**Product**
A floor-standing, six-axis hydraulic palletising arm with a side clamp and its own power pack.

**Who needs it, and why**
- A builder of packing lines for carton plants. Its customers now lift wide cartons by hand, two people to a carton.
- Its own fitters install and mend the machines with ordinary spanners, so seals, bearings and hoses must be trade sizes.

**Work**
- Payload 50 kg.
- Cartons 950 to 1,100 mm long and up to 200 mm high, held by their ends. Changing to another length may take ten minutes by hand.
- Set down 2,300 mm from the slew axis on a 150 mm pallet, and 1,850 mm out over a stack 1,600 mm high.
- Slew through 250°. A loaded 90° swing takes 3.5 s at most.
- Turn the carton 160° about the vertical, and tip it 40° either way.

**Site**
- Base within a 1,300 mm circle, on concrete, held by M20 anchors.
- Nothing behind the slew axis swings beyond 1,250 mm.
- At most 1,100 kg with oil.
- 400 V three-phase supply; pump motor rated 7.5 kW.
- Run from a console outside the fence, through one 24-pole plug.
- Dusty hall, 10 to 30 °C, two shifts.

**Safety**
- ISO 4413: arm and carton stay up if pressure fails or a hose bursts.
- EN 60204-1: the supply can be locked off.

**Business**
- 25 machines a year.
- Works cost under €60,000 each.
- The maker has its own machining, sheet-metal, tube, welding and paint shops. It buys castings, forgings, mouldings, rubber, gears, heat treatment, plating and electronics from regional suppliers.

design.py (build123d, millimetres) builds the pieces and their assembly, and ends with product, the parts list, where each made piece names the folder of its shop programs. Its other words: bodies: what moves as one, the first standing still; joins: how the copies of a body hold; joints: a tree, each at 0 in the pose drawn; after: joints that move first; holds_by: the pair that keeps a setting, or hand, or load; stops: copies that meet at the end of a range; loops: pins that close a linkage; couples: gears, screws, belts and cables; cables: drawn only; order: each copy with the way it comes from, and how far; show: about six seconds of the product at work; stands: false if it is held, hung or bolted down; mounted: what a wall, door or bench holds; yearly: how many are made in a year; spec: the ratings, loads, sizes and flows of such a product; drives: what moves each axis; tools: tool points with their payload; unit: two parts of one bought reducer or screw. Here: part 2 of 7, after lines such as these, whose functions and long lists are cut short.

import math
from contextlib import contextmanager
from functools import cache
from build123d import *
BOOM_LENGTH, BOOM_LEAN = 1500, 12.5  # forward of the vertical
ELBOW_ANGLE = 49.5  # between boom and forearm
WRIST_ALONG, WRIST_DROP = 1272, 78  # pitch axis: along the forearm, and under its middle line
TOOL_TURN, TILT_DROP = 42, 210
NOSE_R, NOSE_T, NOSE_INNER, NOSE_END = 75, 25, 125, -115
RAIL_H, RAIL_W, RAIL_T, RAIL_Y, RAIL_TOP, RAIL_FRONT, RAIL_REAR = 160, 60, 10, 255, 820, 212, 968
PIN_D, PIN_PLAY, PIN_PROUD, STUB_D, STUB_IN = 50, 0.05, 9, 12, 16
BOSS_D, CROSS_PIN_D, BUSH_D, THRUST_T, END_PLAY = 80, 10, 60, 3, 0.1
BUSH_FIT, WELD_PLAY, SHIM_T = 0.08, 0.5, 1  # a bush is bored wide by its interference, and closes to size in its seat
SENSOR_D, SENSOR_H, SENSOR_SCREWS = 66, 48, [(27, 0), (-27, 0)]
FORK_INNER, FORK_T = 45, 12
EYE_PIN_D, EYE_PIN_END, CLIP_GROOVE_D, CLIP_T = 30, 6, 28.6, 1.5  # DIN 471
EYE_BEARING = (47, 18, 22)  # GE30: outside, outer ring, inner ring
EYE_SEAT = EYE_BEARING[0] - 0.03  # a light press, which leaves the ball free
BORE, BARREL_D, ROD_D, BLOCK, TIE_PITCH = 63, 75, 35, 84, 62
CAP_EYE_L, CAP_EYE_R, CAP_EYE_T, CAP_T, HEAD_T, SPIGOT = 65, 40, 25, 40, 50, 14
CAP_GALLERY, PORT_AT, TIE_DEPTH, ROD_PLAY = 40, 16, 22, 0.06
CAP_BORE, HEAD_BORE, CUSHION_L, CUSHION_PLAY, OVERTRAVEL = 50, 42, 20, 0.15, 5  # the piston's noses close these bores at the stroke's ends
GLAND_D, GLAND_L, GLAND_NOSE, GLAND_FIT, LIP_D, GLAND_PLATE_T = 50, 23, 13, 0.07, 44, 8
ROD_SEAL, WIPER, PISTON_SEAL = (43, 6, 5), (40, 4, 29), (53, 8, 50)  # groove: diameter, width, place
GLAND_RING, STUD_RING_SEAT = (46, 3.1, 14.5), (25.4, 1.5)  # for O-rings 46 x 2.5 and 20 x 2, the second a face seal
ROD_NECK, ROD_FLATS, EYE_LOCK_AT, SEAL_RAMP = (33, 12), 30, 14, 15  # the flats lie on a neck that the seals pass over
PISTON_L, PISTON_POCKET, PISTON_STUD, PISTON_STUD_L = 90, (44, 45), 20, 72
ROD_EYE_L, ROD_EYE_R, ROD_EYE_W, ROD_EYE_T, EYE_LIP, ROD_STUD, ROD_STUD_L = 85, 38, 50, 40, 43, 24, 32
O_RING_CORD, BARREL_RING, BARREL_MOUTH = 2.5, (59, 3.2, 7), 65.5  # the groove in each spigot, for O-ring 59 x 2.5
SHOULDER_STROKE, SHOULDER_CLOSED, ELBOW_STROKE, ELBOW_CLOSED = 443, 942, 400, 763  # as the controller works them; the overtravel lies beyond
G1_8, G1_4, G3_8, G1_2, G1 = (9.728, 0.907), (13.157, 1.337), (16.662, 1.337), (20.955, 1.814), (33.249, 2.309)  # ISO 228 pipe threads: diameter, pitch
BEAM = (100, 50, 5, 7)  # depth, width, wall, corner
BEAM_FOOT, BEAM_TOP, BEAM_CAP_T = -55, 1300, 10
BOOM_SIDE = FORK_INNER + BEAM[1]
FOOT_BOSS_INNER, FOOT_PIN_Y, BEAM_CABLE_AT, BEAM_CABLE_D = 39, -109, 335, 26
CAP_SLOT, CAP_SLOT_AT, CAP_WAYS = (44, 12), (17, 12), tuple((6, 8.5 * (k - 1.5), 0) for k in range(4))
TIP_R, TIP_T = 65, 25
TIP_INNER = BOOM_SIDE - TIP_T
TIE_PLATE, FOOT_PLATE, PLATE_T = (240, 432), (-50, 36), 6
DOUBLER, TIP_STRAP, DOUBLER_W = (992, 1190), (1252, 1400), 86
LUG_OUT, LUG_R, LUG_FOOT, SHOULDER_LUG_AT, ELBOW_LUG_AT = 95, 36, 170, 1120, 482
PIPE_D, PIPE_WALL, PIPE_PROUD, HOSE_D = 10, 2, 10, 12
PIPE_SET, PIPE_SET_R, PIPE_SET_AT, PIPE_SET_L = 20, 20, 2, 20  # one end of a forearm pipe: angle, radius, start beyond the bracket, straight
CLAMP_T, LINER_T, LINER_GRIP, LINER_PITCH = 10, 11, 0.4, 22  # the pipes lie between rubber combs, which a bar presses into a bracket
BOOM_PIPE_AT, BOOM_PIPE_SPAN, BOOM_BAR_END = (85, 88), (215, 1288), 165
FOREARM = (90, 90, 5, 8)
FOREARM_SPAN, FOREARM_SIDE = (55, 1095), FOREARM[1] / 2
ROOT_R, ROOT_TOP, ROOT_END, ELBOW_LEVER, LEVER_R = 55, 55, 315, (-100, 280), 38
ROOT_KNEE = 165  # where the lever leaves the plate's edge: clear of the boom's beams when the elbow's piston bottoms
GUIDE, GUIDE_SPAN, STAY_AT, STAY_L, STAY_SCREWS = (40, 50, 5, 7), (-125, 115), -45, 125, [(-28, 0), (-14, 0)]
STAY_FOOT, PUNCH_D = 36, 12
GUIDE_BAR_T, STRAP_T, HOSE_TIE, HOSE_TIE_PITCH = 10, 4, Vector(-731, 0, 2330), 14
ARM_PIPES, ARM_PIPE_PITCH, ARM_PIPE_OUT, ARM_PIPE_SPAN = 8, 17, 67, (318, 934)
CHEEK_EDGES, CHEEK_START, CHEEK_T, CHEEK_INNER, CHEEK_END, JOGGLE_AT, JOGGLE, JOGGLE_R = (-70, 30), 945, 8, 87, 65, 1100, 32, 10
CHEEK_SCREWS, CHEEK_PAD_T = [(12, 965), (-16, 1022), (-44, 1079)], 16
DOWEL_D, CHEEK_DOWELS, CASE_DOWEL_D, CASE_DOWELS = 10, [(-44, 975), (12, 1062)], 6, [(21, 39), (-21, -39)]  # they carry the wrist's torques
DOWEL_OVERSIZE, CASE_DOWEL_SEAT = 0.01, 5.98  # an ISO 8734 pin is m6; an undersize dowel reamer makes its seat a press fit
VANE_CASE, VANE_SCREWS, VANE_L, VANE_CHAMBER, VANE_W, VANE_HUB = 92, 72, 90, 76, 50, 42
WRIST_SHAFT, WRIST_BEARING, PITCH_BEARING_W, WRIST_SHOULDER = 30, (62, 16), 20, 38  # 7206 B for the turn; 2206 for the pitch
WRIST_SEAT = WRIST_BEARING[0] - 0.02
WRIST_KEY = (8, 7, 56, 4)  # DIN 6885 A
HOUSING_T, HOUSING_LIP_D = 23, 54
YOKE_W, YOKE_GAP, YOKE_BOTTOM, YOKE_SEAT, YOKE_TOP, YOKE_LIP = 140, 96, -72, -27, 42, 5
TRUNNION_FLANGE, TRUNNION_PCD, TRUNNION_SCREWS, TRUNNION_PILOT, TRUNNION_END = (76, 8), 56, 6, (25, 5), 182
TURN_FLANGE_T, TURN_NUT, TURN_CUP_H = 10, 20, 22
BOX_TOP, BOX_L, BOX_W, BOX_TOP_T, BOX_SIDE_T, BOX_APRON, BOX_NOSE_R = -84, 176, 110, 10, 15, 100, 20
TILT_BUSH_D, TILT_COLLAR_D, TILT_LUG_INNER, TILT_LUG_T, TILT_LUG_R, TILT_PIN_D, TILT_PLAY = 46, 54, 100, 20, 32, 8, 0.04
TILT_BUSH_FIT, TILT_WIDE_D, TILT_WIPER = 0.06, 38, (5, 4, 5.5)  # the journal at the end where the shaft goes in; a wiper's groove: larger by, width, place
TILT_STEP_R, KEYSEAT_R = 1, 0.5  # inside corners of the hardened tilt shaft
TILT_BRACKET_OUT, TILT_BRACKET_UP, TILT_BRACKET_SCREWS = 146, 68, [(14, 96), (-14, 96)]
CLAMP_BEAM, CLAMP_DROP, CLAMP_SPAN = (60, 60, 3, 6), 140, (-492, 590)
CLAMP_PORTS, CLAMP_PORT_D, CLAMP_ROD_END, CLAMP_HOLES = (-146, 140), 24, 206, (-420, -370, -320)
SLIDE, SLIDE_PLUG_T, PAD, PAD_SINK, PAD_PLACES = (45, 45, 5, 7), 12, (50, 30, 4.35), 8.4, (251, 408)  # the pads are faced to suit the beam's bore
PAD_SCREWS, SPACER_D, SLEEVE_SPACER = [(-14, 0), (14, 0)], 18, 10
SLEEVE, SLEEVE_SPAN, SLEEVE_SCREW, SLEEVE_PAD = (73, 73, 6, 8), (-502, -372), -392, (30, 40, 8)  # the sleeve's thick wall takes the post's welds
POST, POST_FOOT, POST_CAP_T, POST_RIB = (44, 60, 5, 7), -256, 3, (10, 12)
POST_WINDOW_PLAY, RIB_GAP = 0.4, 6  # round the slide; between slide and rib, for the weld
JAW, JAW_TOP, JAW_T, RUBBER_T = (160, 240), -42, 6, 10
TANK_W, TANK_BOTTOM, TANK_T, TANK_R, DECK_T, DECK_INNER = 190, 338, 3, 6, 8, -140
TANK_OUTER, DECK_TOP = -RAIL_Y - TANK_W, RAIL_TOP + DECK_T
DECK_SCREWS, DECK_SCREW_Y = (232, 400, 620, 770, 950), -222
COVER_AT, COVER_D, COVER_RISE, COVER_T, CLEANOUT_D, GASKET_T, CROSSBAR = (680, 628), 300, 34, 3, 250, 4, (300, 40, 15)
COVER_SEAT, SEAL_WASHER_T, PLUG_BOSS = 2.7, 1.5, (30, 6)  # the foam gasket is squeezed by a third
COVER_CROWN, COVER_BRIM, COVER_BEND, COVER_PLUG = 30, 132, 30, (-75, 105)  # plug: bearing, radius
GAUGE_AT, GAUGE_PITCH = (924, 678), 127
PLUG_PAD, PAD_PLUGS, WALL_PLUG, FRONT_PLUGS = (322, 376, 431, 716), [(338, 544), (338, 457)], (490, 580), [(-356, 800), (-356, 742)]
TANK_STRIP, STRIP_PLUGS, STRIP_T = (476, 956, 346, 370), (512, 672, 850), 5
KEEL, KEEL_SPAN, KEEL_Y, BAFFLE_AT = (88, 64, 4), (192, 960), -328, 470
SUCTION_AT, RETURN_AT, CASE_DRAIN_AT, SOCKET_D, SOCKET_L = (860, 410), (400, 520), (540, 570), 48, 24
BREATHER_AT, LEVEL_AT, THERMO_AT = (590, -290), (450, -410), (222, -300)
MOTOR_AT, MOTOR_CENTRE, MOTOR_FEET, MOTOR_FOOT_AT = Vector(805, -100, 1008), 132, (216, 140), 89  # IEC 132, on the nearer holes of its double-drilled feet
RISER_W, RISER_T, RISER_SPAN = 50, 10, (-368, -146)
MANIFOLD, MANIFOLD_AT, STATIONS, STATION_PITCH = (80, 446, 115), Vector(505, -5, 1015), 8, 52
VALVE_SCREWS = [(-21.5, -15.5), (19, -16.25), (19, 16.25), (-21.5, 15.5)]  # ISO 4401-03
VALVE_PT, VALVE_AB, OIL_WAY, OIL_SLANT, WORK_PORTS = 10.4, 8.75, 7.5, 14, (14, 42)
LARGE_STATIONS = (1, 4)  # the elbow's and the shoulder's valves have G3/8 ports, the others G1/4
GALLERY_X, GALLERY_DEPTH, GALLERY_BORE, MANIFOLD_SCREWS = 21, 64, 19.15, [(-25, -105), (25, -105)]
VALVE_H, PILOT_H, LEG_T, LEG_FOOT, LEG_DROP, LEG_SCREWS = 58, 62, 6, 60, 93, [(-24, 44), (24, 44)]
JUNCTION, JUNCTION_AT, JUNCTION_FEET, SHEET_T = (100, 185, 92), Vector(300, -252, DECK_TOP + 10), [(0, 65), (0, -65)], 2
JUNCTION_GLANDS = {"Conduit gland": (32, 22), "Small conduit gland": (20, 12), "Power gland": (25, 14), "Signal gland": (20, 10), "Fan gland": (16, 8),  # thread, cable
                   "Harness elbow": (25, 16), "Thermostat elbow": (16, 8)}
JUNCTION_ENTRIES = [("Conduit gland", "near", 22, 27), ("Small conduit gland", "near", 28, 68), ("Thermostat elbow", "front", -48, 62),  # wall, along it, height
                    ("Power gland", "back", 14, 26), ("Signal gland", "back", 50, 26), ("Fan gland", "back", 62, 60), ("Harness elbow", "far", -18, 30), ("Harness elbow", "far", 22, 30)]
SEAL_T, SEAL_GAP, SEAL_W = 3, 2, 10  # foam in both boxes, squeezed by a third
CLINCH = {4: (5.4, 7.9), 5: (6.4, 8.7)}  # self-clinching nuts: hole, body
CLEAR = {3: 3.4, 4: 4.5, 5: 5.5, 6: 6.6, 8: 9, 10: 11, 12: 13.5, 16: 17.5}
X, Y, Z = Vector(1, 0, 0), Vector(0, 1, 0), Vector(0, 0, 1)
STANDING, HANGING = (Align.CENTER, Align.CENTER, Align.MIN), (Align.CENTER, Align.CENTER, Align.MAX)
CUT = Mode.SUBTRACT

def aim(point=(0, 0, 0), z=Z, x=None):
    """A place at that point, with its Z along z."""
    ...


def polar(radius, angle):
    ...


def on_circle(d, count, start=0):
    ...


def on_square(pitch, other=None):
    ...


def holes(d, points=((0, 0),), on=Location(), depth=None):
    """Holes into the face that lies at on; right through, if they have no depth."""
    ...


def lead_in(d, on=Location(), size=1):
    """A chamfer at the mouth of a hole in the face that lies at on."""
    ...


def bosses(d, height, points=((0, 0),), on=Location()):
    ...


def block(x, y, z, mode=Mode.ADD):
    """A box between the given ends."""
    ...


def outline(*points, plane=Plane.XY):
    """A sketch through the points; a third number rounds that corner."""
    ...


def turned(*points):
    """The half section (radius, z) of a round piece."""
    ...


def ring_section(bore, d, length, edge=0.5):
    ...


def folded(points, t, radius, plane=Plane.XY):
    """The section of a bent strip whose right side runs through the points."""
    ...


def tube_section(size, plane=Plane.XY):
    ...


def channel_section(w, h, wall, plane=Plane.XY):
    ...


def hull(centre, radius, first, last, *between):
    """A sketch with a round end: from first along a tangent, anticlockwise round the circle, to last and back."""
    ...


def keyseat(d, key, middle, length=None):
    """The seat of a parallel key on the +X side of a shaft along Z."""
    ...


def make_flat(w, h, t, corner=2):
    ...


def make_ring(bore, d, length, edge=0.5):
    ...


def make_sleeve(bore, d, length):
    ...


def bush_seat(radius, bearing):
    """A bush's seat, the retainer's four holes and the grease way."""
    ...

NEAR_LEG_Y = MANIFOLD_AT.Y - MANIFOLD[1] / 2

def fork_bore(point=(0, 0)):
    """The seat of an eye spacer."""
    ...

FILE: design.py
# ---------------------------------------------------------------- arm cylinders

def cylinder_end(thickness, bore, depth):
    """What head and cap share: the block below z = 0, the barrel's spigot above it, the cushion's bore and the port behind it."""
    with BuildPart() as end:
        with BuildSketch():
            RectangleRounded(BLOCK, BLOCK, 4)
        extrude(amount=-thickness)
        bosses(BORE - 0.06, SPIGOT)
        chamfer(end.edges().sort_by(Axis.Z)[-1], 1)
        add(Pos(0, 0, BARREL_RING[2]) * make_sleeve(BARREL_RING[0], BARREL_D, BARREL_RING[1]), mode=CUT)
        holes(bore, on=Pos(0, 0, SPIGOT), depth=depth)
        lead_in(bore, Pos(0, 0, SPIGOT))
        holes(G3_8[0], on=aim((BLOCK / 2, 0, -PORT_AT), X), depth=BLOCK / 2)
    return end.part


@cache
def make_cylinder_cap():
    with BuildPart() as cap:
        add(cylinder_end(CAP_T, CAP_BORE, CAP_GALLERY))
        holes(10, on_square(TIE_PITCH), depth=TIE_DEPTH + 2)
    return cap.part


@cache
def make_cylinder_head():
    """The gland goes in from outside, so that its O-ring passes no port."""
    with BuildPart() as head:
        add(cylinder_end(HEAD_T, HEAD_BORE, SPIGOT + HEAD_T))
        holes(GLAND_D, on=aim(Z * -HEAD_T, -Z), depth=GLAND_L)
        lead_in(GLAND_D, aim(Z * -HEAD_T, -Z))
        holes(CLEAR[10], on_square(TIE_PITCH))
    return head.part


@cache
def make_gland_plate():
    """Holds the gland in, under the tie rods' nuts."""
    with BuildPart() as plate:
        add(make_flat(BLOCK, BLOCK, GLAND_PLATE_T, 4))
        holes(LIP_D + 0.5)
        holes(CLEAR[10], on_square(TIE_PITCH))
    return plate.part


def eye_seat(t):
    """The bearing is pressed in from the top, down to a lip."""
    holes(EYE_SEAT, on=Pos(0, 0, t), depth=(t + EYE_BEARING[1]) / 2)
    lead_in(EYE_SEAT, Pos(0, 0, t))
    holes(EYE_LIP)


@cache
def make_cap_eye():
    with BuildPart() as eye:
        extrude(hull((0, 0), CAP_EYE_R, (-32, CAP_EYE_L), (32, CAP_EYE_L)), CAP_EYE_T, dir=Z)
        eye_seat(CAP_EYE_T)
    return eye.part


EYE_LOCK = aim((0, EYE_LOCK_AT - ROD_EYE_L, 0), -Z)


@cache
def make_rod_eye():
    with BuildPart() as eye:
        extrude(hull((0, 0), ROD_EYE_R, (ROD_EYE_W / 2, -ROD_EYE_L), (-ROD_EYE_W / 2, -ROD_EYE_L)), ROD_EYE_T, dir=Z)
        eye_seat(ROD_EYE_T)
        holes(ROD_STUD, on=aim((0, -ROD_EYE_L, ROD_EYE_T / 2), -Y), depth=ROD_STUD_L + 3)
        holes(6, on=EYE_LOCK, depth=ROD_EYE_T / 2)
    return eye.part


def barrel_length(stroke):
    return stroke + PISTON_L + 2 * (OVERTRAVEL + SPIGOT - CUSHION_L)


def ramp(small, large):
    """The length of a cone that a seal slides up."""
    return (large - small) / 2 / math.tan(math.radians(SEAL_RAMP))


def make_barrel(stroke):
    """Honed; a cone in each end leads the piston's seal and the spigot's O-ring in."""
    with BuildPart() as barrel:
        length, end = barrel_length(stroke), [(BORE / 2, ramp(BORE, BARREL_MOUTH)), (BARREL_MOUTH / 2, 0), (BARREL_D / 2, 0)]
        revolve(turned(*end, *[(r, length - z) for r, z in end[::-1]]))
    return barrel.part


@cache
def make_shoulder_barrel():
    return make_barrel(SHOULDER_STROKE)


@cache
def make_elbow_barrel():
    return make_barrel(ELBOW_STROKE)


PISTON_HOME = CAP_EYE_L + CAP_T + SPIGOT - CUSHION_L + OVERTRAVEL


def rod_length(closed):
    return closed - ROD_EYE_L - PISTON_HOME - PISTON_L


def make_rod(closed):
    with BuildPart() as rod:
        length, r, stud, top, (neck, long) = rod_length(closed), (ROD_D - ROD_PLAY) / 2, PISTON_STUD / 2, ROD_STUD / 2, ROD_NECK
        revolve(turned((0, -PISTON_STUD_L), (stud - 1.5, -PISTON_STUD_L), (stud, 1.5 - PISTON_STUD_L), (stud, 0), (r - 1, 0), (r, 1), (r, length - long - ramp(neck, ROD_D)), (neck / 2, length - long),
                       (neck / 2, length), (top - 1.6, length), (top - 1.6, length + 4), (top, length + 4), (top, length + ROD_STUD_L - 1.5), (top - 1.5, length + ROD_STUD_L), (0, length + ROD_STUD_L)))
        for hand in (1, -1):
            block((hand * ROD_FLATS / 2, hand * ROD_D), (-ROD_D, ROD_D), (length - long, length), CUT)
    return rod.part


@cache
def make_shoulder_rod():
    return make_rod(SHOULDER_CLOSED)


@cache
def make_elbow_rod():
    return make_rod(ELBOW_CLOSED)


def groove(d, width, at, mouth):
    return turned((d / 2, at - 0.1), (mouth / 2, at - 0.1), (mouth / 2, at + width + 0.1), (d / 2, at + width + 0.1))


@cache
def make_piston():
    """A nose at each end is its cushion: the last oil leaves through the narrow gap round it."""
    with BuildPart() as piston:
        r, low, high, top = (BORE - 0.1) / 2, (CAP_BORE - CUSHION_PLAY) / 2, (HEAD_BORE - CUSHION_PLAY) / 2, PISTON_L - CUSHION_L
        revolve(turned((0, 0), (low - 0.5, 0), (low, 6), (low, CUSHION_L), (r - 0.5, CUSHION_L), (r, CUSHION_L + 0.5), (r, top - 0.5), (r - 0.5, top), (high, top),
                       (high, PISTON_L - 6), (high - 0.5, PISTON_L), (0, PISTON_L)))
        holes(PISTON_STUD + 0.1)
        holes(PISTON_POCKET[0], on=aim(z=-Z), depth=PISTON_POCKET[1])
        holes(STUD_RING_SEAT[0], on=Pos(0, 0, PISTON_L), depth=STUD_RING_SEAT[1])  # wider than the ring, which the nut squeezes by a quarter against the rod's shoulder
        revolve(groove(*PISTON_SEAL, BORE), mode=CUT)
    return piston.part


@cache
def make_gland():
    with BuildPart() as gland:
        r, seat, nose, top = (ROD_D + GLAND_FIT) / 2, GLAND_D / 2 - 0.02, LIP_D / 2, GLAND_L + GLAND_NOSE
        revolve(turned((r + 1, 0), (seat - 0.6, 0), (seat, 0.6), (seat, GLAND_L), (nose, GLAND_L), (nose, top - 0.5), (nose - 0.5, top), (r, top), (r, 1)))
        for size in (ROD_SEAL, WIPER):
            revolve(groove(*size, ROD_D - 1), mode=CUT)
        revolve(groove(*GLAND_RING, GLAND_D + 1), mode=CUT)
    return gland.part


# ---------------------------------------------------------------- boom

@cache
def make_boom_beam():
    with BuildPart() as beam:
        extrude(tube_section(BEAM, Plane.XY.offset(BEAM_FOOT)), BEAM_TOP - BEAM_FOOT)
        holes(BOSS_D + 0.4, on=aim(z=Y))
        holes(BEAM_CABLE_D, on=aim((0, -BEAM[1] / 2, BEAM_CABLE_AT), -Y), depth=BEAM[2] + 1)
    return beam.part


@cache
def make_beam_cap():
    """Has a slot for the sensor cables on the inner side of the tip."""
    with BuildPart() as cap:
        with BuildSketch():
            RectangleRounded(BEAM[0], BEAM[1], BEAM[3])
            with Locations((CAP_SLOT_AT[0], -CAP_SLOT_AT[1])):
                SlotOverall(*CAP_SLOT, mode=CUT)
        extrude(amount=BEAM_CAP_T)
    return cap.part


@cache
def make_boom_tip():
    with BuildPart() as tip:
        foot = BEAM_TOP + BEAM_CAP_T - BOOM_LENGTH
        extrude(hull((0, 0), TIP_R, (BEAM[0] / 2 - 3, foot), (3 - BEAM[0] / 2, foot)), TIP_T, dir=Z)
        bush_seat(TIP_R, 180)
    return tip.part


FOOT_BOSS_L = NOSE_INNER - THRUST_T - FOOT_BOSS_INNER
ROOT_BOSS_L = 2 * (TIP_INNER - THRUST_T)


def make_boss(length, cross_pin):
    with BuildPart() as boss:
        revolve(ring_section(PIN_D, BOSS_D, length, 1))
        holes(CROSS_PIN_D, on=aim((0, 0, cross_pin), X))
    return boss.part


@cache
def make_foot_boss():
    return make_boss(FOOT_BOSS_L, -FOOT_PIN_Y - FOOT_BOSS_INNER)


@cache
def make_root_boss():
    return make_boss(ROOT_BOSS_L, ROOT_BOSS_L / 2)


@cache
def make_tie_plate():
    return make_flat(2 * (BOOM_SIDE - BEAM[3]), TIE_PLATE[1] - TIE_PLATE[0], PLATE_T)


@cache
def make_foot_plate():
    return make_flat(2 * FORK_INNER + 28, FOOT_PLATE[1] - FOOT_PLATE[0], PLATE_T)


@cache
def make_doubler():
    return make_flat(DOUBLER_W, DOUBLER[1] - DOUBLER[0], PLATE_T)


@cache
def make_tip_strap():
    return make_flat(DOUBLER_W, TIP_STRAP[1] - TIP_STRAP[0], PLATE_T)


@cache
def make_boom_lug():
    with BuildPart() as lug:
        foot = BEAM[0] / 2 - LUG_OUT
        extrude(hull((0, 0), LUG_R, (foot + 8, -LUG_FOOT / 2), (foot + 8, LUG_FOOT / 2), (foot, LUG_FOOT / 2), (foot, -LUG_FOOT / 2)), FORK_T, dir=Z)
        fork_bore()
    return lug.part


def clamp_screws(half):
    return [(0, hand * (half + CLAMP_T / 2)) for hand in (-1, 1)]


def make_pipe_bracket(foot, floor, top, half):
    """A U that opens toward +X, with a tapped hole in the end of each leg."""
    with BuildPart() as bracket:
        edge = [(foot, half + CLAMP_T, 2), (top, half + CLAMP_T), (top, half), (floor, half)]
        extrude(outline(*edge, *[(p[0], -p[1], *p[2:]) for p in edge[::-1]]), CLAMP_T)
        holes(5, [(y, 0) for _, y in clamp_screws(half)], aim((top, 0, CLAMP_T / 2), X), 13)
    return bracket.part


def make_clamp_bar(half, tongue=0):
    with BuildPart() as bar:
        edge = [(0, half + CLAMP_T), (CLAMP_T, half + CLAMP_T, 1)] + ([(CLAMP_T, half - 2), (tongue, half - 2, 6)] if tongue else [])
        extrude(outline(*edge, *[(p[0], -p[1], *p[2:]) for p in edge[::-1]]), CLAMP_T)
        holes(CLEAR[5], [(y, 0) for _, y in clamp_screws(half)], aim((CLAMP_T, 0, CLAMP_T / 2), X), CLAMP_T)
    return bar.part


def make_liner(count, pitch):
    """A comb that takes half of each pipe in a row; the pipes lie on x = 0."""
    with BuildPart() as liner:
        block((-LINER_T, 0), (-count * pitch / 2, count * pitch / 2), (0, CLAMP_T))
        holes(PIPE_D - LINER_GRIP, [(0, pitch * (k - (count - 1) / 2)) for k in range(count)])
    return liner.part


BOOM_PIPES = [(BOOM_PIPE_AT[0] + x, BOOM_PIPE_AT[1] + y) for x, y in on_square(LINER_PITCH)]
BOOM_CLAMP_TOP = BOOM_PIPE_AT[0] + 2 * LINER_T


@cache
def make_boom_pipe_bracket():
    return make_pipe_bracket(BEAM[0] / 2, BOOM_PIPE_AT[0] - 2 * LINER_T, BOOM_CLAMP_TOP, LINER_PITCH)


@cache
def make_boom_pipe_bar():
    return make_clamp_bar(LINER_PITCH, BOOM_BAR_END - BOOM_CLAMP_TOP)


@cache
def make_boom_pipe_liner():
    return make_liner(2, LINER_PITCH)


BOOM_PIPE_L = BOOM_PIPE_SPAN[1] - BOOM_PIPE_SPAN[0] + 2 * PIPE_PROUD


@cache
def make_boom_pipe():
    return make_sleeve(PIPE_D - 2 * PIPE_WALL, PIPE_D, BOOM_PIPE_L)


# ---------------------------------------------------------------- forearm

ARM_PIPE_PROUD = PIPE_SET_AT + PIPE_SET_L + 6
ARM_PIPE_RUN = ARM_PIPE_PROUD + ARM_PIPE_SPAN[1] - ARM_PIPE_SPAN[0] + PIPE_SET_AT
ARM_PIPE_TIP = Pos(PIPE_SET_R, 0, ARM_PIPE_RUN) * Rot(0, PIPE_SET, 0) * Pos(-PIPE_SET_R, 0, PIPE_SET_L)


@cache
def make_forearm_pipe():
    """One end is set outward. Laid end for end in turn, the pipes have their nuts in two rows, where a spanner has room."""
    with BuildPart() as pipe:
        with BuildLine() as path:
            run = Line((0, 0, 0), (0, 0, ARM_PIPE_RUN))
            bend = TangentArc(run @ 1, (ARM_PIPE_TIP * Pos(0, 0, -PIPE_SET_L)).position, tangent=Z)
            Line(bend @ 1, ARM_PIPE_TIP.position)
        with BuildSketch() as wall:
            Circle(PIPE_D / 2)
            Circle(PIPE_D / 2 - PIPE_WALL, mode=CUT)
        sweep(wall.sketch, path.wire())
    return pipe.part


@cache
def make_forearm_tube():
    with BuildPart() as tube:
        extrude(tube_section(FOREARM, Plane.XY.offset(FOREARM_SPAN[0])), FOREARM_SPAN[1] - FOREARM_SPAN[0])
    return tube.part


@cache
def make_root_plate():
    with BuildPart() as plate:
        with BuildSketch():
            Circle(ROOT_R)
            with Locations(ELBOW_LEVER):
                Circle(LEVER_R)
            Polygon((ROOT_TOP, 0), (ROOT_TOP, ROOT_END), (ELBOW_LEVER[0], ELBOW_LEVER[1] + LEVER_R), ELBOW_LEVER,
                    (Vector(ELBOW_LEVER) + Vector(polar(LEVER_R, 208))), (-ROOT_R, ROOT_KNEE), (-ROOT_R, 0), align=None)
        extrude(amount=FORK_T)
        holes(BOSS_D + 0.4)
        fork_bore(ELBOW_LEVER)
    return plate.part


@cache
def make_hose_guide():
    with BuildPart() as guide:
        extrude(tube_section(GUIDE), GUIDE_SPAN[1] - GUIDE_SPAN[0])
        holes(5, STAY_SCREWS, aim((GUIDE[0] / 2, 0, STAY_AT - GUIDE_SPAN[0]), X, -Z), GUIDE[2] + 1)
        holes(PUNCH_D, on=aim((0, 0, -GUIDE_SPAN[0]), X))  # a punch drives the elbow's cross pin out through here
    return guide.part


@cache
def make_guide_bar():
    """Keeps the hoses from slipping off the guide's end."""
    return make_flat(24, 2 * GUIDE[1] + 10, GUIDE_BAR_T, 6)


FOREARM_SLOPE = ELBOW_ANGLE - BOOM_LEAN


@cache
def make_hose_stay():
    with BuildPart() as stay:
        extrude(folded([(-STAY_FOOT, 0), (0, 0), polar(STAY_L, FOREARM_SLOPE)], STRAP_T, STRAP_T, Plane.XZ), 14, both=True)
        holes(CLEAR[5], STAY_SCREWS)
    return stay.part


ARM_PIPE_PLACES = [(ARM_PIPE_OUT, ARM_PIPE_PITCH * (k - (ARM_PIPES - 1) / 2)) for k in range(ARM_PIPES)]


@cache
def make_arm_pipe_bracket():
    return make_pipe_bracket(FOREARM[0] / 2, ARM_PIPE_OUT - LINER_T, ARM_PIPE_OUT + LINER_T, ARM_PIPES * ARM_PIPE_PITCH / 2)


@cache
def make_arm_pipe_bar():
    return make_clamp_bar(ARM_PIPES * ARM_PIPE_PITCH / 2)


@cache
def make_arm_pipe_liner():
    return make_liner(ARM_PIPES, ARM_PIPE_PITCH)


@cache
def make_cheek_pad():
    with BuildPart() as pad:
        back, front = CHEEK_EDGES[0] + 6, CHEEK_EDGES[1]
        extrude(outline((back, CHEEK_START, 4), (front, CHEEK_START, 4), (front, FOREARM_SPAN[1] + 2, 4), (back, FOREARM_SPAN[1] + 2, 4)), CHEEK_PAD_T)
        holes(12, CHEEK_SCREWS)
        holes(DOWEL_D, CHEEK_DOWELS)
    return pad.part


CHEEK_SEAT = FOREARM_SIDE + CHEEK_PAD_T
PITCH_PLACE = Pos(-WRIST_DROP, 0, WRIST_ALONG) * Rot(0, 180 - FOREARM_SLOPE, 0)


@cache
def cheek_plate():
    """It shuts in the bearing's outer ring."""
    with BuildPart() as cheek:
        back, front = CHEEK_EDGES
        down, forward = Vector(polar(1, 90 + FOREARM_SLOPE)), Vector(polar(1, FOREARM_SLOPE))
        corner = lambda hand: Vector(-WRIST_DROP, WRIST_ALONG) + down * CHEEK_END + forward * hand * (front - back) / 2
        knee = lambda hand, x: (x, (corner(hand) + down * ((x - corner(hand).X) / down.X)).Y)
        extrude(outline((back, CHEEK_START, 3), (front, CHEEK_START, 3), (*knee(1, front), 30), (corner(1).X, corner(1).Y, 10), (corner(-1).X, corner(-1).Y, 10), knee(-1, back), plane=Plane.XZ), -120)
        run = (CHEEK_INNER - CHEEK_SEAT) / math.tan(math.radians(JOGGLE))
        path = [(CHEEK_START - 10, CHEEK_SEAT), (JOGGLE_AT, CHEEK_SEAT), (JOGGLE_AT + run, CHEEK_INNER), (WRIST_ALONG + 120, CHEEK_INNER)]
        extrude(folded(path, CHEEK_T, JOGGLE_R, Plane((0, 0, 0), x_dir=Z, z_dir=-X)), 250, both=True, mode=Mode.INTERSECT)
        holes(CLEAR[12], CHEEK_SCREWS, aim(z=-Y))
        holes(HOUSING_LIP_D, on=PITCH_PLACE * aim(z=Y))
        holes(8, on_square(VANE_SCREWS), PITCH_PLACE * aim(z=Y))
    return cheek.part


@cache
def make_far_cheek():
    """Carries the pitch actuator."""
    with BuildPart() as cheek:
        add(cheek_plate())
        holes(DOWEL_D, CHEEK_DOWELS, aim(z=-Y))
        holes(CASE_DOWEL_SEAT, CASE_DOWELS, PITCH_PLACE * aim(z=Y))
    return cheek.part


@cache
def make_near_cheek():
    """Has no dowels at its foot: it settles to the yoke before its bolts are tightened."""
    with BuildPart() as cheek:
        add(cheek_plate().mirror(Plane.XZ))
        holes(CASE_DOWEL_D, CASE_DOWELS, PITCH_PLACE * aim(z=-Y))
    return cheek.part


# ---------------------------------------------------------------- wrist

@cache
def make_bearing_housing():
    with BuildPart() as housing:
        add(make_flat(VANE_CASE, VANE_CASE, HOUSING_T, 8))
        holes(WRIST_SEAT, on=aim(z=-Z), depth=PITCH_BEARING_W)
        lead_in(WRIST_SEAT, aim(z=-Z))
        holes(HOUSING_LIP_D)
        holes(CLEAR[8], on_square(VANE_SCREWS))
        holes(CASE_DOWEL_SEAT, CASE_DOWELS)
    return housing.part


TRUNNION_HOLES, TRUNNION_DOWELS = on_circle(TRUNNION_PCD, TRUNNION_SCREWS), on_circle(TRUNNION_PCD, 2, 180 / TRUNNION_SCREWS)


@cache
def make_wrist_yoke():
    with BuildPart() as yoke:
        half = VANE_CASE / 2
        extrude(outline((-half, YOKE_BOTTOM), (half, YOKE_BOTTOM), (half, YOKE_TOP), (-half, YOKE_TOP), plane=Plane.XZ), YOKE_W / 2, both=True)
        block((-half, half), (-YOKE_GAP / 2, YOKE_GAP / 2), (YOKE_SEAT, YOKE_TOP), CUT)
        holes(WRIST_SEAT, on=Pos(0, 0, YOKE_SEAT), depth=YOKE_SEAT - YOKE_BOTTOM - YOKE_LIP)
        lead_in(WRIST_SEAT, Pos(0, 0, YOKE_SEAT))
        holes(HOUSING_LIP_D)
        holes(8, on_square(VANE_SCREWS), Pos(0, 0, YOKE_SEAT), 16)
        for way in (Y, -Y):
            holes(TRUNNION_PILOT[0], on=aim(way * YOKE_W / 2, way), depth=(YOKE_W - YOKE_GAP) / 2)
            lead_in(TRUNNION_PILOT[0], aim(way * YOKE_W / 2, way), 0.5)
            holes(8, TRUNNION_HOLES, aim(way * YOKE_W / 2, way), 14)
        holes(DOWEL_D, TRUNNION_DOWELS, aim(Y * YOKE_W / 2, Y), (YOKE_W - YOKE_GAP) / 2)
    return yoke.part


CHEEK_OUTER = CHEEK_INNER + CHEEK_T
PITCH_ACTUATOR_AT = CHEEK_OUTER + HOUSING_T
SHAFT_R = WRIST_SHAFT / 2


def trunnion_section(*end):
    """From the yoke's face at z = 0 past the bearing, which stands between a shoulder and a circlip, and on through the given points."""
    (flange, t), (pilot, deep), seat = TRUNNION_FLANGE, TRUNNION_PILOT, CHEEK_OUTER - YOKE_W / 2
    low, high = seat + PITCH_BEARING_W, seat + PITCH_BEARING_W + CLIP_T + 0.1
    return turned((0, -deep), (pilot / 2 - 0.5, -deep), (pilot / 2 - 0.015, 0.5 - deep), (pilot / 2 - 0.015, 0), (flange / 2, 0), (flange / 2, t), (WRIST_SHOULDER / 2, t),
                  (WRIST_SHOULDER / 2, seat), (SHAFT_R, seat), (SHAFT_R, low), (CLIP_GROOVE_D / 2, low), (CLIP_GROOVE_D / 2, high), (SHAFT_R, high), *end)


def stub_end(shoulder, tip, r=SHAFT_R):
    return (r, shoulder - 1), (r - 1, shoulder), (STUB_D / 2, shoulder), (STUB_D / 2, tip - 0.5), (STUB_D / 2 - 0.5, tip), (0, tip)


PITCH_KEY_AT = PITCH_ACTUATOR_AT + VANE_L / 2 - YOKE_W / 2


@cache
def make_drive_trunnion():
    with BuildPart() as trunnion:
        end = PITCH_ACTUATOR_AT + VANE_L - YOKE_W / 2
        revolve(trunnion_section(*stub_end(end - 2, end + STUB_IN)))
        holes(CLEAR[8], TRUNNION_HOLES)
        holes(DOWEL_D, TRUNNION_DOWELS)
        keyseat(WRIST_SHAFT, WRIST_KEY, PITCH_KEY_AT)
    return trunnion.part

@cache
def make_idle_trunnion():
    """Stands out of the near cheek."""
    with BuildPart() as trunnion:
        end = TRUNNION_END - YOKE_W / 2
        revolve(trunnion_section((SHAFT_R, end - 1), (SHAFT_R - 1, end), (0, end)))
        holes(CLEAR[8], TRUNNION_HOLES)
    return trunnion.part


TURN_BEARINGS = YOKE_BOTTOM + YOKE_LIP
TURN_TOP = YOKE_SEAT + VANE_L
TURN_KEY_AT = YOKE_SEAT + VANE_L / 2
DISC_SPRING_T = 2


@cache
def make_turn_spindle():
    with BuildPart() as spindle:
        (pilot, deep), flange, nut, top = TRUNNION_PILOT, TRUNNION_FLANGE[0] / 2, TURN_NUT / 2, TURN_TOP - 1
        revolve(turned((0, BOX_TOP - deep), (pilot / 2 - 0.5, BOX_TOP - deep), (pilot / 2 - 0.015, BOX_TOP - deep + 0.5), (pilot / 2 - 0.015, BOX_TOP), (flange, BOX_TOP),
                       (flange, BOX_TOP + TURN_FLANGE_T), (WRIST_SHOULDER / 2, BOX_TOP + TURN_FLANGE_T), (WRIST_SHOULDER / 2, TURN_BEARINGS), (SHAFT_R, TURN_BEARINGS),
                       (SHAFT_R, top - 1), (SHAFT_R - 1, top), (nut - 1.2, top), (nut - 1.2, top + 3), (nut, top + 3), *stub_end(top + 16, TURN_TOP + TURN_CUP_H + STUB_IN, nut)))
        holes(8, TRUNNION_HOLES)
        holes(DOWEL_D, TRUNNION_DOWELS)
        keyseat(WRIST_SHAFT, WRIST_KEY, TURN_KEY_AT)
    return spindle.part


@cache
def make_bearing_spacer():
    return make_sleeve(WRIST_SHAFT + 0.2, WRIST_SHOULDER, YOKE_SEAT - TURN_BEARINGS - 2 * WRIST_BEARING[1])


@cache
def make_sensor_spacer():
    """Lifts the turn resolver over the spindle's nut."""
    with BuildPart() as spacer:
        revolve(ring_section(44, SENSOR_D, TURN_CUP_H))
        holes(CLEAR[4], SENSOR_SCREWS)
    return spacer.part


BOX_INNER = BOX_L - 2 * BOX_SIDE_T
TILT_CASE_L = BOX_INNER - SHIM_T
BOX_CEILING = TILT_DROP + BOX_TOP - BOX_TOP_T
BOX_SIDE_HALF = BOX_W / 2 - PLATE_T
BOX_FLOOR = -BOX_SIDE_HALF - 2
TILT_NIPPLE = aim((0, BOX_FLOOR, BOX_SIDE_T / 2), -Y)  # the gun reaches it with the clamp tilted


@cache
def make_box_top():
    with BuildPart() as top:
        add(make_flat(BOX_L, BOX_W, BOX_TOP_T))
        holes(TRUNNION_PILOT[0])
        holes(CLEAR[8], TRUNNION_HOLES)
        holes(DOWEL_D, TRUNNION_DOWELS)
    return top.part


@cache
def make_box_side():
    with BuildPart() as side:
        half = BOX_SIDE_HALF
        extrude(outline((-half, BOX_CEILING), (-half, BOX_FLOOR, BOX_NOSE_R), (half, BOX_FLOOR, BOX_NOSE_R), (half, BOX_CEILING)), BOX_SIDE_T)
        holes(TILT_BUSH_D)
        lead_in(TILT_BUSH_D, Pos(0, 0, BOX_SIDE_T), 0.5)
        holes(CLEAR[8], on_square(VANE_SCREWS))
        holes(6, TILT_BRACKET_SCREWS)
        holes(6, on=TILT_NIPPLE, depth=8)
        holes(4, on=TILT_NIPPLE, depth=-BOX_FLOOR - TILT_BUSH_D / 2 + 2)
    return side.part


@cache
def make_box_apron():
    return make_flat(BOX_L - 12, BOX_APRON, PLATE_T)


@cache
def make_tilt_shim():
    """Chosen to fill what the welded box leaves beside the actuator."""
    with BuildPart() as shim:
        add(make_flat(VANE_CASE, VANE_CASE, SHIM_T, 8))
        holes(VANE_HUB + 2)
        holes(CLEAR[8], on_square(VANE_SCREWS))
    return shim.part


def make_greased_bush(journal):
    """Grease runs round the outside to a hole, round the journal, and out under the wiper in the collar."""
    with BuildPart() as bush:
        r, seat, collar, top = (journal + TILT_BUSH_FIT) / 2, (TILT_BUSH_D + TILT_BUSH_FIT) / 2, TILT_COLLAR_D / 2, TILT_LUG_INNER - BOX_L / 2 - WELD_PLAY
        foot, low, high = 0.5 - BOX_SIDE_T, -BOX_SIDE_T / 2 - 1.5, -BOX_SIDE_T / 2 + 1.5
        revolve(turned((r + 0.5, foot), (seat - 0.5, foot), (seat, foot + 0.5), (seat, low), (seat - 1, low), (seat - 1, high), (seat, high), (seat, 0), (collar, 0), (collar, top),
                       (r + 0.5, top), (r, top - 0.5), (r, high), (r + 1, high), (r + 1, low), (r, low), (r, foot + 0.5)))
        revolve(groove(journal + TILT_WIPER[0], *TILT_WIPER[1:], journal - 1), mode=CUT)
        holes(2.5, on=aim((0, -seat, -BOX_SIDE_T / 2), -Y), depth=seat - r)
    return bush.part


@cache
def make_tilt_bush():
    return make_greased_bush(WRIST_SHAFT)


@cache
def make_wide_tilt_bush():
    return make_greased_bush(TILT_WIDE_D)


@cache
def make_tilt_wiper(journal):
    return make_lip_seal(journal - 0.5, journal + TILT_WIPER[0], TILT_WIPER[1])


TILT_HALF, TILT_PIN_AT, TILT_STEP_AT = TILT_LUG_INNER + TILT_LUG_T + 2, TILT_LUG_INNER + TILT_LUG_T / 2, -BOX_INNER / 2 - TILT_STEP_R


def tilt_shaft_section(stock=0):
    r, wide = (WRIST_SHAFT - TILT_PLAY) / 2 + stock, (TILT_WIDE_D - TILT_PLAY) / 2 + stock
    return turned((0, -TILT_HALF), (wide - 1, -TILT_HALF), (wide, 1 - TILT_HALF), (wide, TILT_STEP_AT - 1), (wide - 1, TILT_STEP_AT), (r, TILT_STEP_AT, TILT_STEP_R),
                  *stub_end(TILT_HALF, TILT_BRACKET_OUT + STUB_IN, r))


@cache
def make_tilt_shaft():
    """Goes in with its key through the wide lug and bush, so that the keyseat is closed and both journals are whole."""
    with BuildPart() as shaft:
        revolve(tilt_shaft_section())
        keyseat(WRIST_SHAFT, WRIST_KEY, 0)
        fillet(shaft.faces().filter_by(Plane.YZ).edges(), KEYSEAT_R)
        holes(TILT_PIN_D, [(0, -TILT_PIN_AT), (0, TILT_PIN_AT)], aim(z=Y))
    return shaft.part


@cache
def make_tilt_sensor_bracket():
    with BuildPart() as bracket:
        out = TILT_BRACKET_OUT - BOX_L / 2
        extrude(folded([(-35, out - STRAP_T), (TILT_BRACKET_UP, out - STRAP_T), (TILT_BRACKET_UP, 0), (BOX_CEILING - 6, 0)], STRAP_T, STRAP_T, Plane.YZ), 35, both=True)
        holes(20)
        holes(4, SENSOR_SCREWS)
        holes(CLEAR[6], TILT_BRACKET_SCREWS)
    return bracket.part


# ---------------------------------------------------------------- clamp

CLAMP_HALF = CLAMP_BEAM[1] / 2
ALONG_CLAMP = Plane.YZ


def make_lug(bore):
    with BuildPart() as lug:
        top, foot = CLAMP_HALF - CLAMP_DROP, CLAMP_HALF + 14
        extrude(hull((0, 0), TILT_LUG_R, (foot, top + 10), (-foot, top + 10), (-foot, top), (foot, top)), TILT_LUG_T, dir=Z)
        holes(bore)
        holes(TILT_PIN_D, on=aim((0, 0, TILT_LUG_T / 2), X))
    return lug.part


@cache
def make_tilt_lug():
    return make_lug(WRIST_SHAFT)


@cache
def make_wide_tilt_lug():
    return make_lug(TILT_WIDE_D)


@cache
def make_clamp_beam():
    with BuildPart() as beam:
        extrude(tube_section(CLAMP_BEAM, ALONG_CLAMP.offset(CLAMP_SPAN[0])), CLAMP_SPAN[1] - CLAMP_SPAN[0])
        holes(CLAMP_PORT_D, [(x, 0) for x in CLAMP_PORTS], Pos(0, 0, CLAMP_HALF), 5)
        holes(CLEAR[8], [(x, 0) for x in CLAMP_PORTS], aim((0, 0, -CLAMP_HALF), -Z), 5)
        holes(SPACER_D, [(x, 0) for x in CLAMP_HOLES])
    return beam.part


@cache
def make_crush_tube():
    """Welded through the beam at each of the jaw's settings, and ground flush."""
    return make_sleeve(CLEAR[10], SPACER_D, CLAMP_BEAM[1])


SLIDE_START, POST_AT = CLAMP_ROD_END + SLIDE_PLUG_T, CLAMP_SPAN[1] + 2
SLIDE_END = POST_AT + POST[0] + POST_RIB[1] - POST_CAP_T  # with its cap it stands out as far as the rib
PAD_SEATS = [Rot(90 * k, 0, 0) * Pos(x, 0, SLIDE[0] / 2) for x in PAD_PLACES for k in range(4)]


@cache
def make_clamp_slide():
    """Passes right through the moving post, and is welded all round at both walls: the grip's 292 N m are a pair of forces in those welds."""
    with BuildPart() as slide:
        extrude(tube_section(SLIDE, ALONG_CLAMP.offset(SLIDE_START)), SLIDE_END - SLIDE_START)
        for seat in PAD_SEATS:
            holes(3, PAD_SCREWS, seat, SLIDE[2] + 1)
    return slide.part


@cache
def make_slide_plug():
    with BuildPart() as plug:
        add(make_flat(SLIDE[0] - 4, SLIDE[1] - 4, SLIDE_PLUG_T, 4))
        holes(12)
    return plug.part


@cache
def make_slide_cap():
    return make_flat(SLIDE[0], SLIDE[1], POST_CAP_T, SLIDE[3])


@cache
def make_wear_pad():
    with BuildPart() as pad:
        add(make_flat(*PAD))
        with Locations(*[(x, y, PAD[2]) for x, y in PAD_SCREWS]):
            CounterSinkHole(CLEAR[3] / 2, PAD_SINK / 2, counter_sink_angle=90)
    return pad.part


def make_post(top):
    with BuildPart() as post:
        extrude(tube_section(POST), top - POST_FOOT)
    return post.part


SLEEVE_LIFT = (SLEEVE[1] - 2 * SLEEVE[2] - CLAMP_BEAM[1]) / 2
MOVING_POST_TOP, FIXED_POST_TOP = CLAMP_HALF - POST_CAP_T, SLEEVE_LIFT - SLEEVE[1] / 2


@cache
def make_moving_post():
    with BuildPart() as post:
        add(make_post(MOVING_POST_TOP))
        with BuildSketch(ALONG_CLAMP) as window:
            with Locations((0, -POST_FOOT)):
                RectangleRounded(SLIDE[0] + POST_WINDOW_PLAY, SLIDE[1] + POST_WINDOW_PLAY, SLIDE[3])
        extrude(window.sketch, POST[0], both=True, mode=CUT)
    return post.part


@cache
def make_fixed_post():
    return make_post(FIXED_POST_TOP)


@cache
def make_post_cap():
    return make_flat(POST[0], POST[1], POST_CAP_T, POST[3])


RIB_SPAN = (POST_FOOT + 2, -SLIDE[1] / 2 - RIB_GAP)


@cache
def make_post_rib():
    return make_flat(POST_RIB[0], RIB_SPAN[1] - RIB_SPAN[0], POST_RIB[1])


@cache
def make_jaw_sleeve():
    with BuildPart() as sleeve:
        extrude(tube_section(SLEEVE, ALONG_CLAMP.offset(SLEEVE_SPAN[0])), SLEEVE_SPAN[1] - SLEEVE_SPAN[0])
        holes(CLEAR[10], [(CLAMP_HOLES[0], 0)])
        holes(SPACER_D + 0.5, [(CLAMP_HOLES[0], 0)], Pos(0, 0, SLEEVE[1] / 2), SLEEVE[2] + 1)
        holes(CLEAR[10], [(SLEEVE_SCREW, 0)], Pos(0, 0, SLEEVE[1] / 2), SLEEVE[2] + 1)
    return sleeve.part


@cache
def make_sleeve_nut():
    with BuildPart() as pad:
        add(make_flat(*SLEEVE_PAD))
        holes(10)
    return pad.part


@cache
def make_jaw_plate():
    return make_flat(*JAW, JAW_T, 8)


@cache
def make_jaw_rubber():
    return make_flat(JAW[0] - 4, JAW[1] - 4, RUBBER_T, 8)


# ---------------------------------------------------------------- tank: drawn where it stands on the turret

TANK_SIDE, TANK_FRONT = aim((0, TANK_OUTER, 0), -Y), Plane((RAIL_FRONT, 0, 0), x_dir=-Y, z_dir=-X).location
TANK_INSIDE = (RAIL_FRONT + TANK_T, RAIL_REAR - TANK_T, TANK_OUTER + TANK_T, -RAIL_Y - TANK_T)
STRIP_HEIGHT = (TANK_STRIP[2] + TANK_STRIP[3]) / 2
DRAIN_AT = (TANK_INSIDE[1] - 40, TANK_INSIDE[2] + 40)
GAUGE_SCREWS = [(GAUGE_AT[0], GAUGE_AT[1] + k * GAUGE_PITCH / 2) for k in (-1, 1)]


@cache
def make_tank_shell():
    with BuildPart() as shell:
        path = [(RAIL_FRONT, -RAIL_Y), (RAIL_FRONT, TANK_OUTER), (RAIL_REAR, TANK_OUTER), (RAIL_REAR, -RAIL_Y)]
        extrude(folded(path, TANK_T, TANK_R, Plane.XY.offset(TANK_BOTTOM)), RAIL_TOP - TANK_BOTTOM)
        holes(CLEANOUT_D, [COVER_AT], TANK_SIDE, 5)
        holes(CLEAR[10], GAUGE_SCREWS, TANK_SIDE, 5)
        holes(G1_8[0], [WALL_PLUG, *PAD_PLUGS, *[(x, STRIP_HEIGHT) for x in STRIP_PLUGS]], TANK_SIDE, 5)
        holes(G1_8[0], [(-y, z) for y, z in FRONT_PLUGS], TANK_FRONT, 5)
    return shell.part


@cache
def make_tank_back():
    with BuildPart() as back:
        extrude(outline((TANK_INSIDE[0], TANK_BOTTOM), (TANK_INSIDE[1], TANK_BOTTOM), (TANK_INSIDE[1], RAIL_TOP), (TANK_INSIDE[0], RAIL_TOP)), TANK_T)
        holes(SOCKET_D + 0.4, [SUCTION_AT, RETURN_AT, CASE_DRAIN_AT])
    return back.part


@cache
def make_tank_bottom():
    with BuildPart() as bottom:
        front, rear, outer, inner = TANK_INSIDE
        extrude(outline((front, outer, TANK_R), (rear, outer, TANK_R), (rear, inner), (front, inner)), TANK_T)
        holes(G1_8[0], [DRAIN_AT])
    return bottom.part


@cache
def make_tank_baffle():
    """Between the return and the suction."""
    with BuildPart() as baffle:
        half = (TANK_INSIDE[3] - TANK_INSIDE[2]) / 2
        extrude(outline((-half, 40), (40 - half, 0), (half - 40, 0), (half, 40), (half, 300), (-half, 300)), TANK_T)
    return baffle.part


DECK_LEG_SCREWS = [(MANIFOLD_AT.X + x, NEAR_LEG_Y - y) for x, y in LEG_SCREWS]


@cache
def make_tank_deck():
    with BuildPart() as deck:
        extrude(outline((RAIL_FRONT, TANK_OUTER, TANK_R + TANK_T), (RAIL_REAR, TANK_OUTER, TANK_R + TANK_T), (RAIL_REAR, DECK_INNER, 10), (RAIL_FRONT, DECK_INNER, 10)), DECK_T)
        holes(CLEAR[8], [(x, DECK_SCREW_Y) for x in DECK_SCREWS])
        holes(8, DECK_LEG_SCREWS)
        holes(6, JUNCTION_FEET, Pos(JUNCTION_AT.X, JUNCTION_AT.Y))
        holes(G1[0], [BREATHER_AT])
        holes(G1_4[0], [LEVEL_AT, THERMO_AT])
    return deck.part


@cache
def make_tank_socket():
    with BuildPart() as socket:
        Cylinder(SOCKET_D / 2, SOCKET_L, align=STANDING)
        holes(G1[0])
    return socket.part


@cache
def make_plug_boss():
    """Gives a plug in the thin wall its whole thread."""
    return make_sleeve(G1_8[0], *PLUG_BOSS)


@cache
def make_cover_bar():
    with BuildPart() as bar:
        add(make_flat(*CROSSBAR))
        holes(12)
    return bar.part


@cache
def make_cover_boss():
    """The cover is drawn down onto it, which sets the gasket's squeeze."""
    return make_ring(CLEAR[12], 30, TANK_T + COVER_SEAT + COVER_RISE)


def make_plug_plate(x0, x1, z0, z1, plugs):
    with BuildPart() as plate:
        extrude(outline((x0, z0, 3), (x1, z0, 3), (x1, z1, 3), (x0, z1, 3)), STRIP_T)
        holes(G1_8[0], plugs)
    return plate.part


@cache
def make_plug_pad():
    return make_plug_plate(*PLUG_PAD, PAD_PLUGS)


@cache
def make_tank_strip():
    return make_plug_plate(*TANK_STRIP, [(x, STRIP_HEIGHT) for x in STRIP_PLUGS])


@cache
def make_tank_keel():
    with BuildPart() as keel:
        extrude(channel_section(*KEEL), KEEL_SPAN[1] - KEEL_SPAN[0])
    return keel.part


RISER_H = MOTOR_AT.Z - MOTOR_CENTRE - DECK_TOP
MOTOR_FOOT_YS = (MOTOR_AT.Y - MOTOR_FOOT_AT, MOTOR_AT.Y - MOTOR_FOOT_AT - MOTOR_FEET[1])


@cache
def make_motor_riser():
    with BuildPart() as riser:
        extrude(channel_section(RISER_W, RISER_H, RISER_T, Plane((0, RISER_SPAN[0], 0), x_dir=X, z_dir=Y)), RISER_SPAN[1] - RISER_SPAN[0])
        holes(10, [(0, y) for y in MOTOR_FOOT_YS], depth=RISER_T)
    return riser.part


COVER_KNEE = (85, 12)  # where the dome steepens: radius, fall from the crown
COVER_PATH = [(CLEAR[12] / 2, 0), (COVER_CROWN, 0), COVER_KNEE, (COVER_BRIM, COVER_RISE), (COVER_D / 2, COVER_RISE)]
COVER_FALL = math.atan2(COVER_RISE - COVER_KNEE[1], COVER_BRIM - COVER_KNEE[0])
COVER_PLUG_SEAT = (Rot(0, 0, -COVER_PLUG[0]) * Pos(COVER_PLUG[1], 0, COVER_KNEE[1] + (COVER_PLUG[1] - COVER_KNEE[0]) * math.tan(COVER_FALL))
                   * Rot(0, 180 - math.degrees(COVER_FALL), 0))


@cache
def make_cleanout_cover():
    """Spun; its crown lies on z = 0 and its brim is uppermost."""
    with BuildPart() as cover:
        revolve(folded(COVER_PATH, COVER_T, COVER_BEND, Plane.XZ))
        holes(G1_8[0], on=COVER_PLUG_SEAT * Pos(0, 0, 2), depth=8)  # three threads, set with sealant: the tank has no pressure
    return cover.part


@cache
def make_cover_gasket():
    with BuildPart() as gasket:
        Cylinder(COVER_D / 2, GASKET_T, align=STANDING)
        holes(CLEANOUT_D + 14)
    return gasket.part


# ---------------------------------------------------------------- valve bank

STATION_YS = [STATION_PITCH * (k - (STATIONS - 1) / 2) for k in range(STATIONS)]
PRESSURE, TANK = -1, 1  # the side in x on which each gallery lies; a valve's P port is the one toward -y, its T port the one toward +y
SLANTED_WAYS = [Rot(0, -side * OIL_SLANT, 0) * Pos(0, y + side * VALVE_PT, 2) for side in (PRESSURE, TANK) for y in STATION_YS]


def work_port(y, depth):
    return aim((-MANIFOLD[0] / 2, y, -depth), -X)


def manifold_end(hand):
    return aim((0, hand * MANIFOLD[1] / 2, 0), Y * hand, X * -hand)


def gallery_mouth(side, hand):
    return aim((side * GALLERY_X, hand * MANIFOLD[1] / 2, -GALLERY_DEPTH), Y * hand)


@cache
def make_manifold():
    """Pressure and tank galleries run its length; the first station has no work ports."""
    with BuildPart() as manifold:
        Box(*MANIFOLD, align=HANGING)
        for side in (PRESSURE, TANK):
            holes(GALLERY_BORE, on=gallery_mouth(side, 1))
            for hand in (1, -1):
                holes(G1_2[0], on=gallery_mouth(side, hand), depth=16)
        for hand in (1, -1):
            holes(8, MANIFOLD_SCREWS, manifold_end(hand), 16)
        holes(5, [(x, station + y) for station in STATION_YS for x, y in VALVE_SCREWS], depth=10)
        for way in SLANTED_WAYS:
            holes(OIL_WAY, on=way, depth=GALLERY_DEPTH + 2)
        for x, depth in zip((-VALVE_AB, VALVE_AB), WORK_PORTS):
            holes(OIL_WAY, [(x, y) for y in STATION_YS[1:]], depth=depth)
            for k, y in enumerate(STATION_YS[1:], 1):
                holes((G3_8 if k in LARGE_STATIONS else G1_4)[0], on=work_port(y, depth), depth=13)
                holes(OIL_WAY, on=work_port(y, depth), depth=MANIFOLD[0] / 2 + x + OIL_WAY / 2 + 1)
    return manifold.part


LEG_H = MANIFOLD_AT.Z - DECK_TOP


@cache
def make_valve_leg():
    with BuildPart() as leg:
        extrude(folded([(0, LEG_H - LEG_DROP), (0, 0), (LEG_FOOT, 0)], LEG_T, 8, Plane.YZ), MANIFOLD[0] / 2, both=True)
        holes(CLEAR[8], LEG_SCREWS)
        holes(CLEAR[8], [(x, LEG_H + z) for x, z in MANIFOLD_SCREWS], aim(z=-Y))
    return leg.part


# ---------------------------------------------------------------- electrical boxes

JUNCTION_POSTS, JUNCTION_BLOCK_SCREWS, JUNCTION_EARTH_AT = [(-32, 0), (32, 0)], [(0, 42), (0, -42)], (-35, -74)
JUNCTION_RIM = JUNCTION[2] - SHEET_T - SEAL_GAP
JUNCTION_WALLS = {"near": (-Y, X, JUNCTION[1]), "far": (Y, X, JUNCTION[1]), "front": (-X, Y, JUNCTION[0]), "back": (X, Y, JUNCTION[0])}  # outward, along, the box's size that way


def junction_mouth(wall, along, height):
    out, way, size = JUNCTION_WALLS[wall]
    return aim(out * size / 2 + way * along + Z * height, out, Z)


def gland_holes(*walls):
    for name, wall, *point in JUNCTION_ENTRIES:
        if wall in walls:
            holes(JUNCTION_GLANDS[name][0] + 0.5, on=junction_mouth(wall, *point), depth=2 * SHEET_T)


@cache
def make_junction_tray():
    """Floor and both ends; front and back are welded to it, so that every cable enters a fixed wall."""
    with BuildPart() as tray:
        w, length, _ = JUNCTION
        extrude(folded([(-length / 2, JUNCTION_RIM), (-length / 2, 0), (length / 2, 0), (length / 2, JUNCTION_RIM)], SHEET_T, SHEET_T, Plane.YZ), w / 2 - SHEET_T, both=True)
        holes(CLEAR[6], [*JUNCTION_FEET, JUNCTION_EARTH_AT])
        holes(CLINCH[4][0], JUNCTION_POSTS + JUNCTION_BLOCK_SCREWS)
        gland_holes("near", "far")
    return tray.part


def make_junction_wall(wall):
    with BuildPart() as plate:
        half, out = JUNCTION[1] / 2, JUNCTION_WALLS[wall][0]
        face = Plane.YZ.offset(out.X * JUNCTION[0] / 2)
        extrude(outline((-half, 0, 2 * SHEET_T), (half, 0, 2 * SHEET_T), (half, JUNCTION_RIM), (-half, JUNCTION_RIM), plane=face), SHEET_T, dir=-out)
        gland_holes(wall)
    return plate.part


@cache
def make_junction_front():
    return make_junction_wall("front")


@cache
def make_junction_back():
    return make_junction_wall("back")
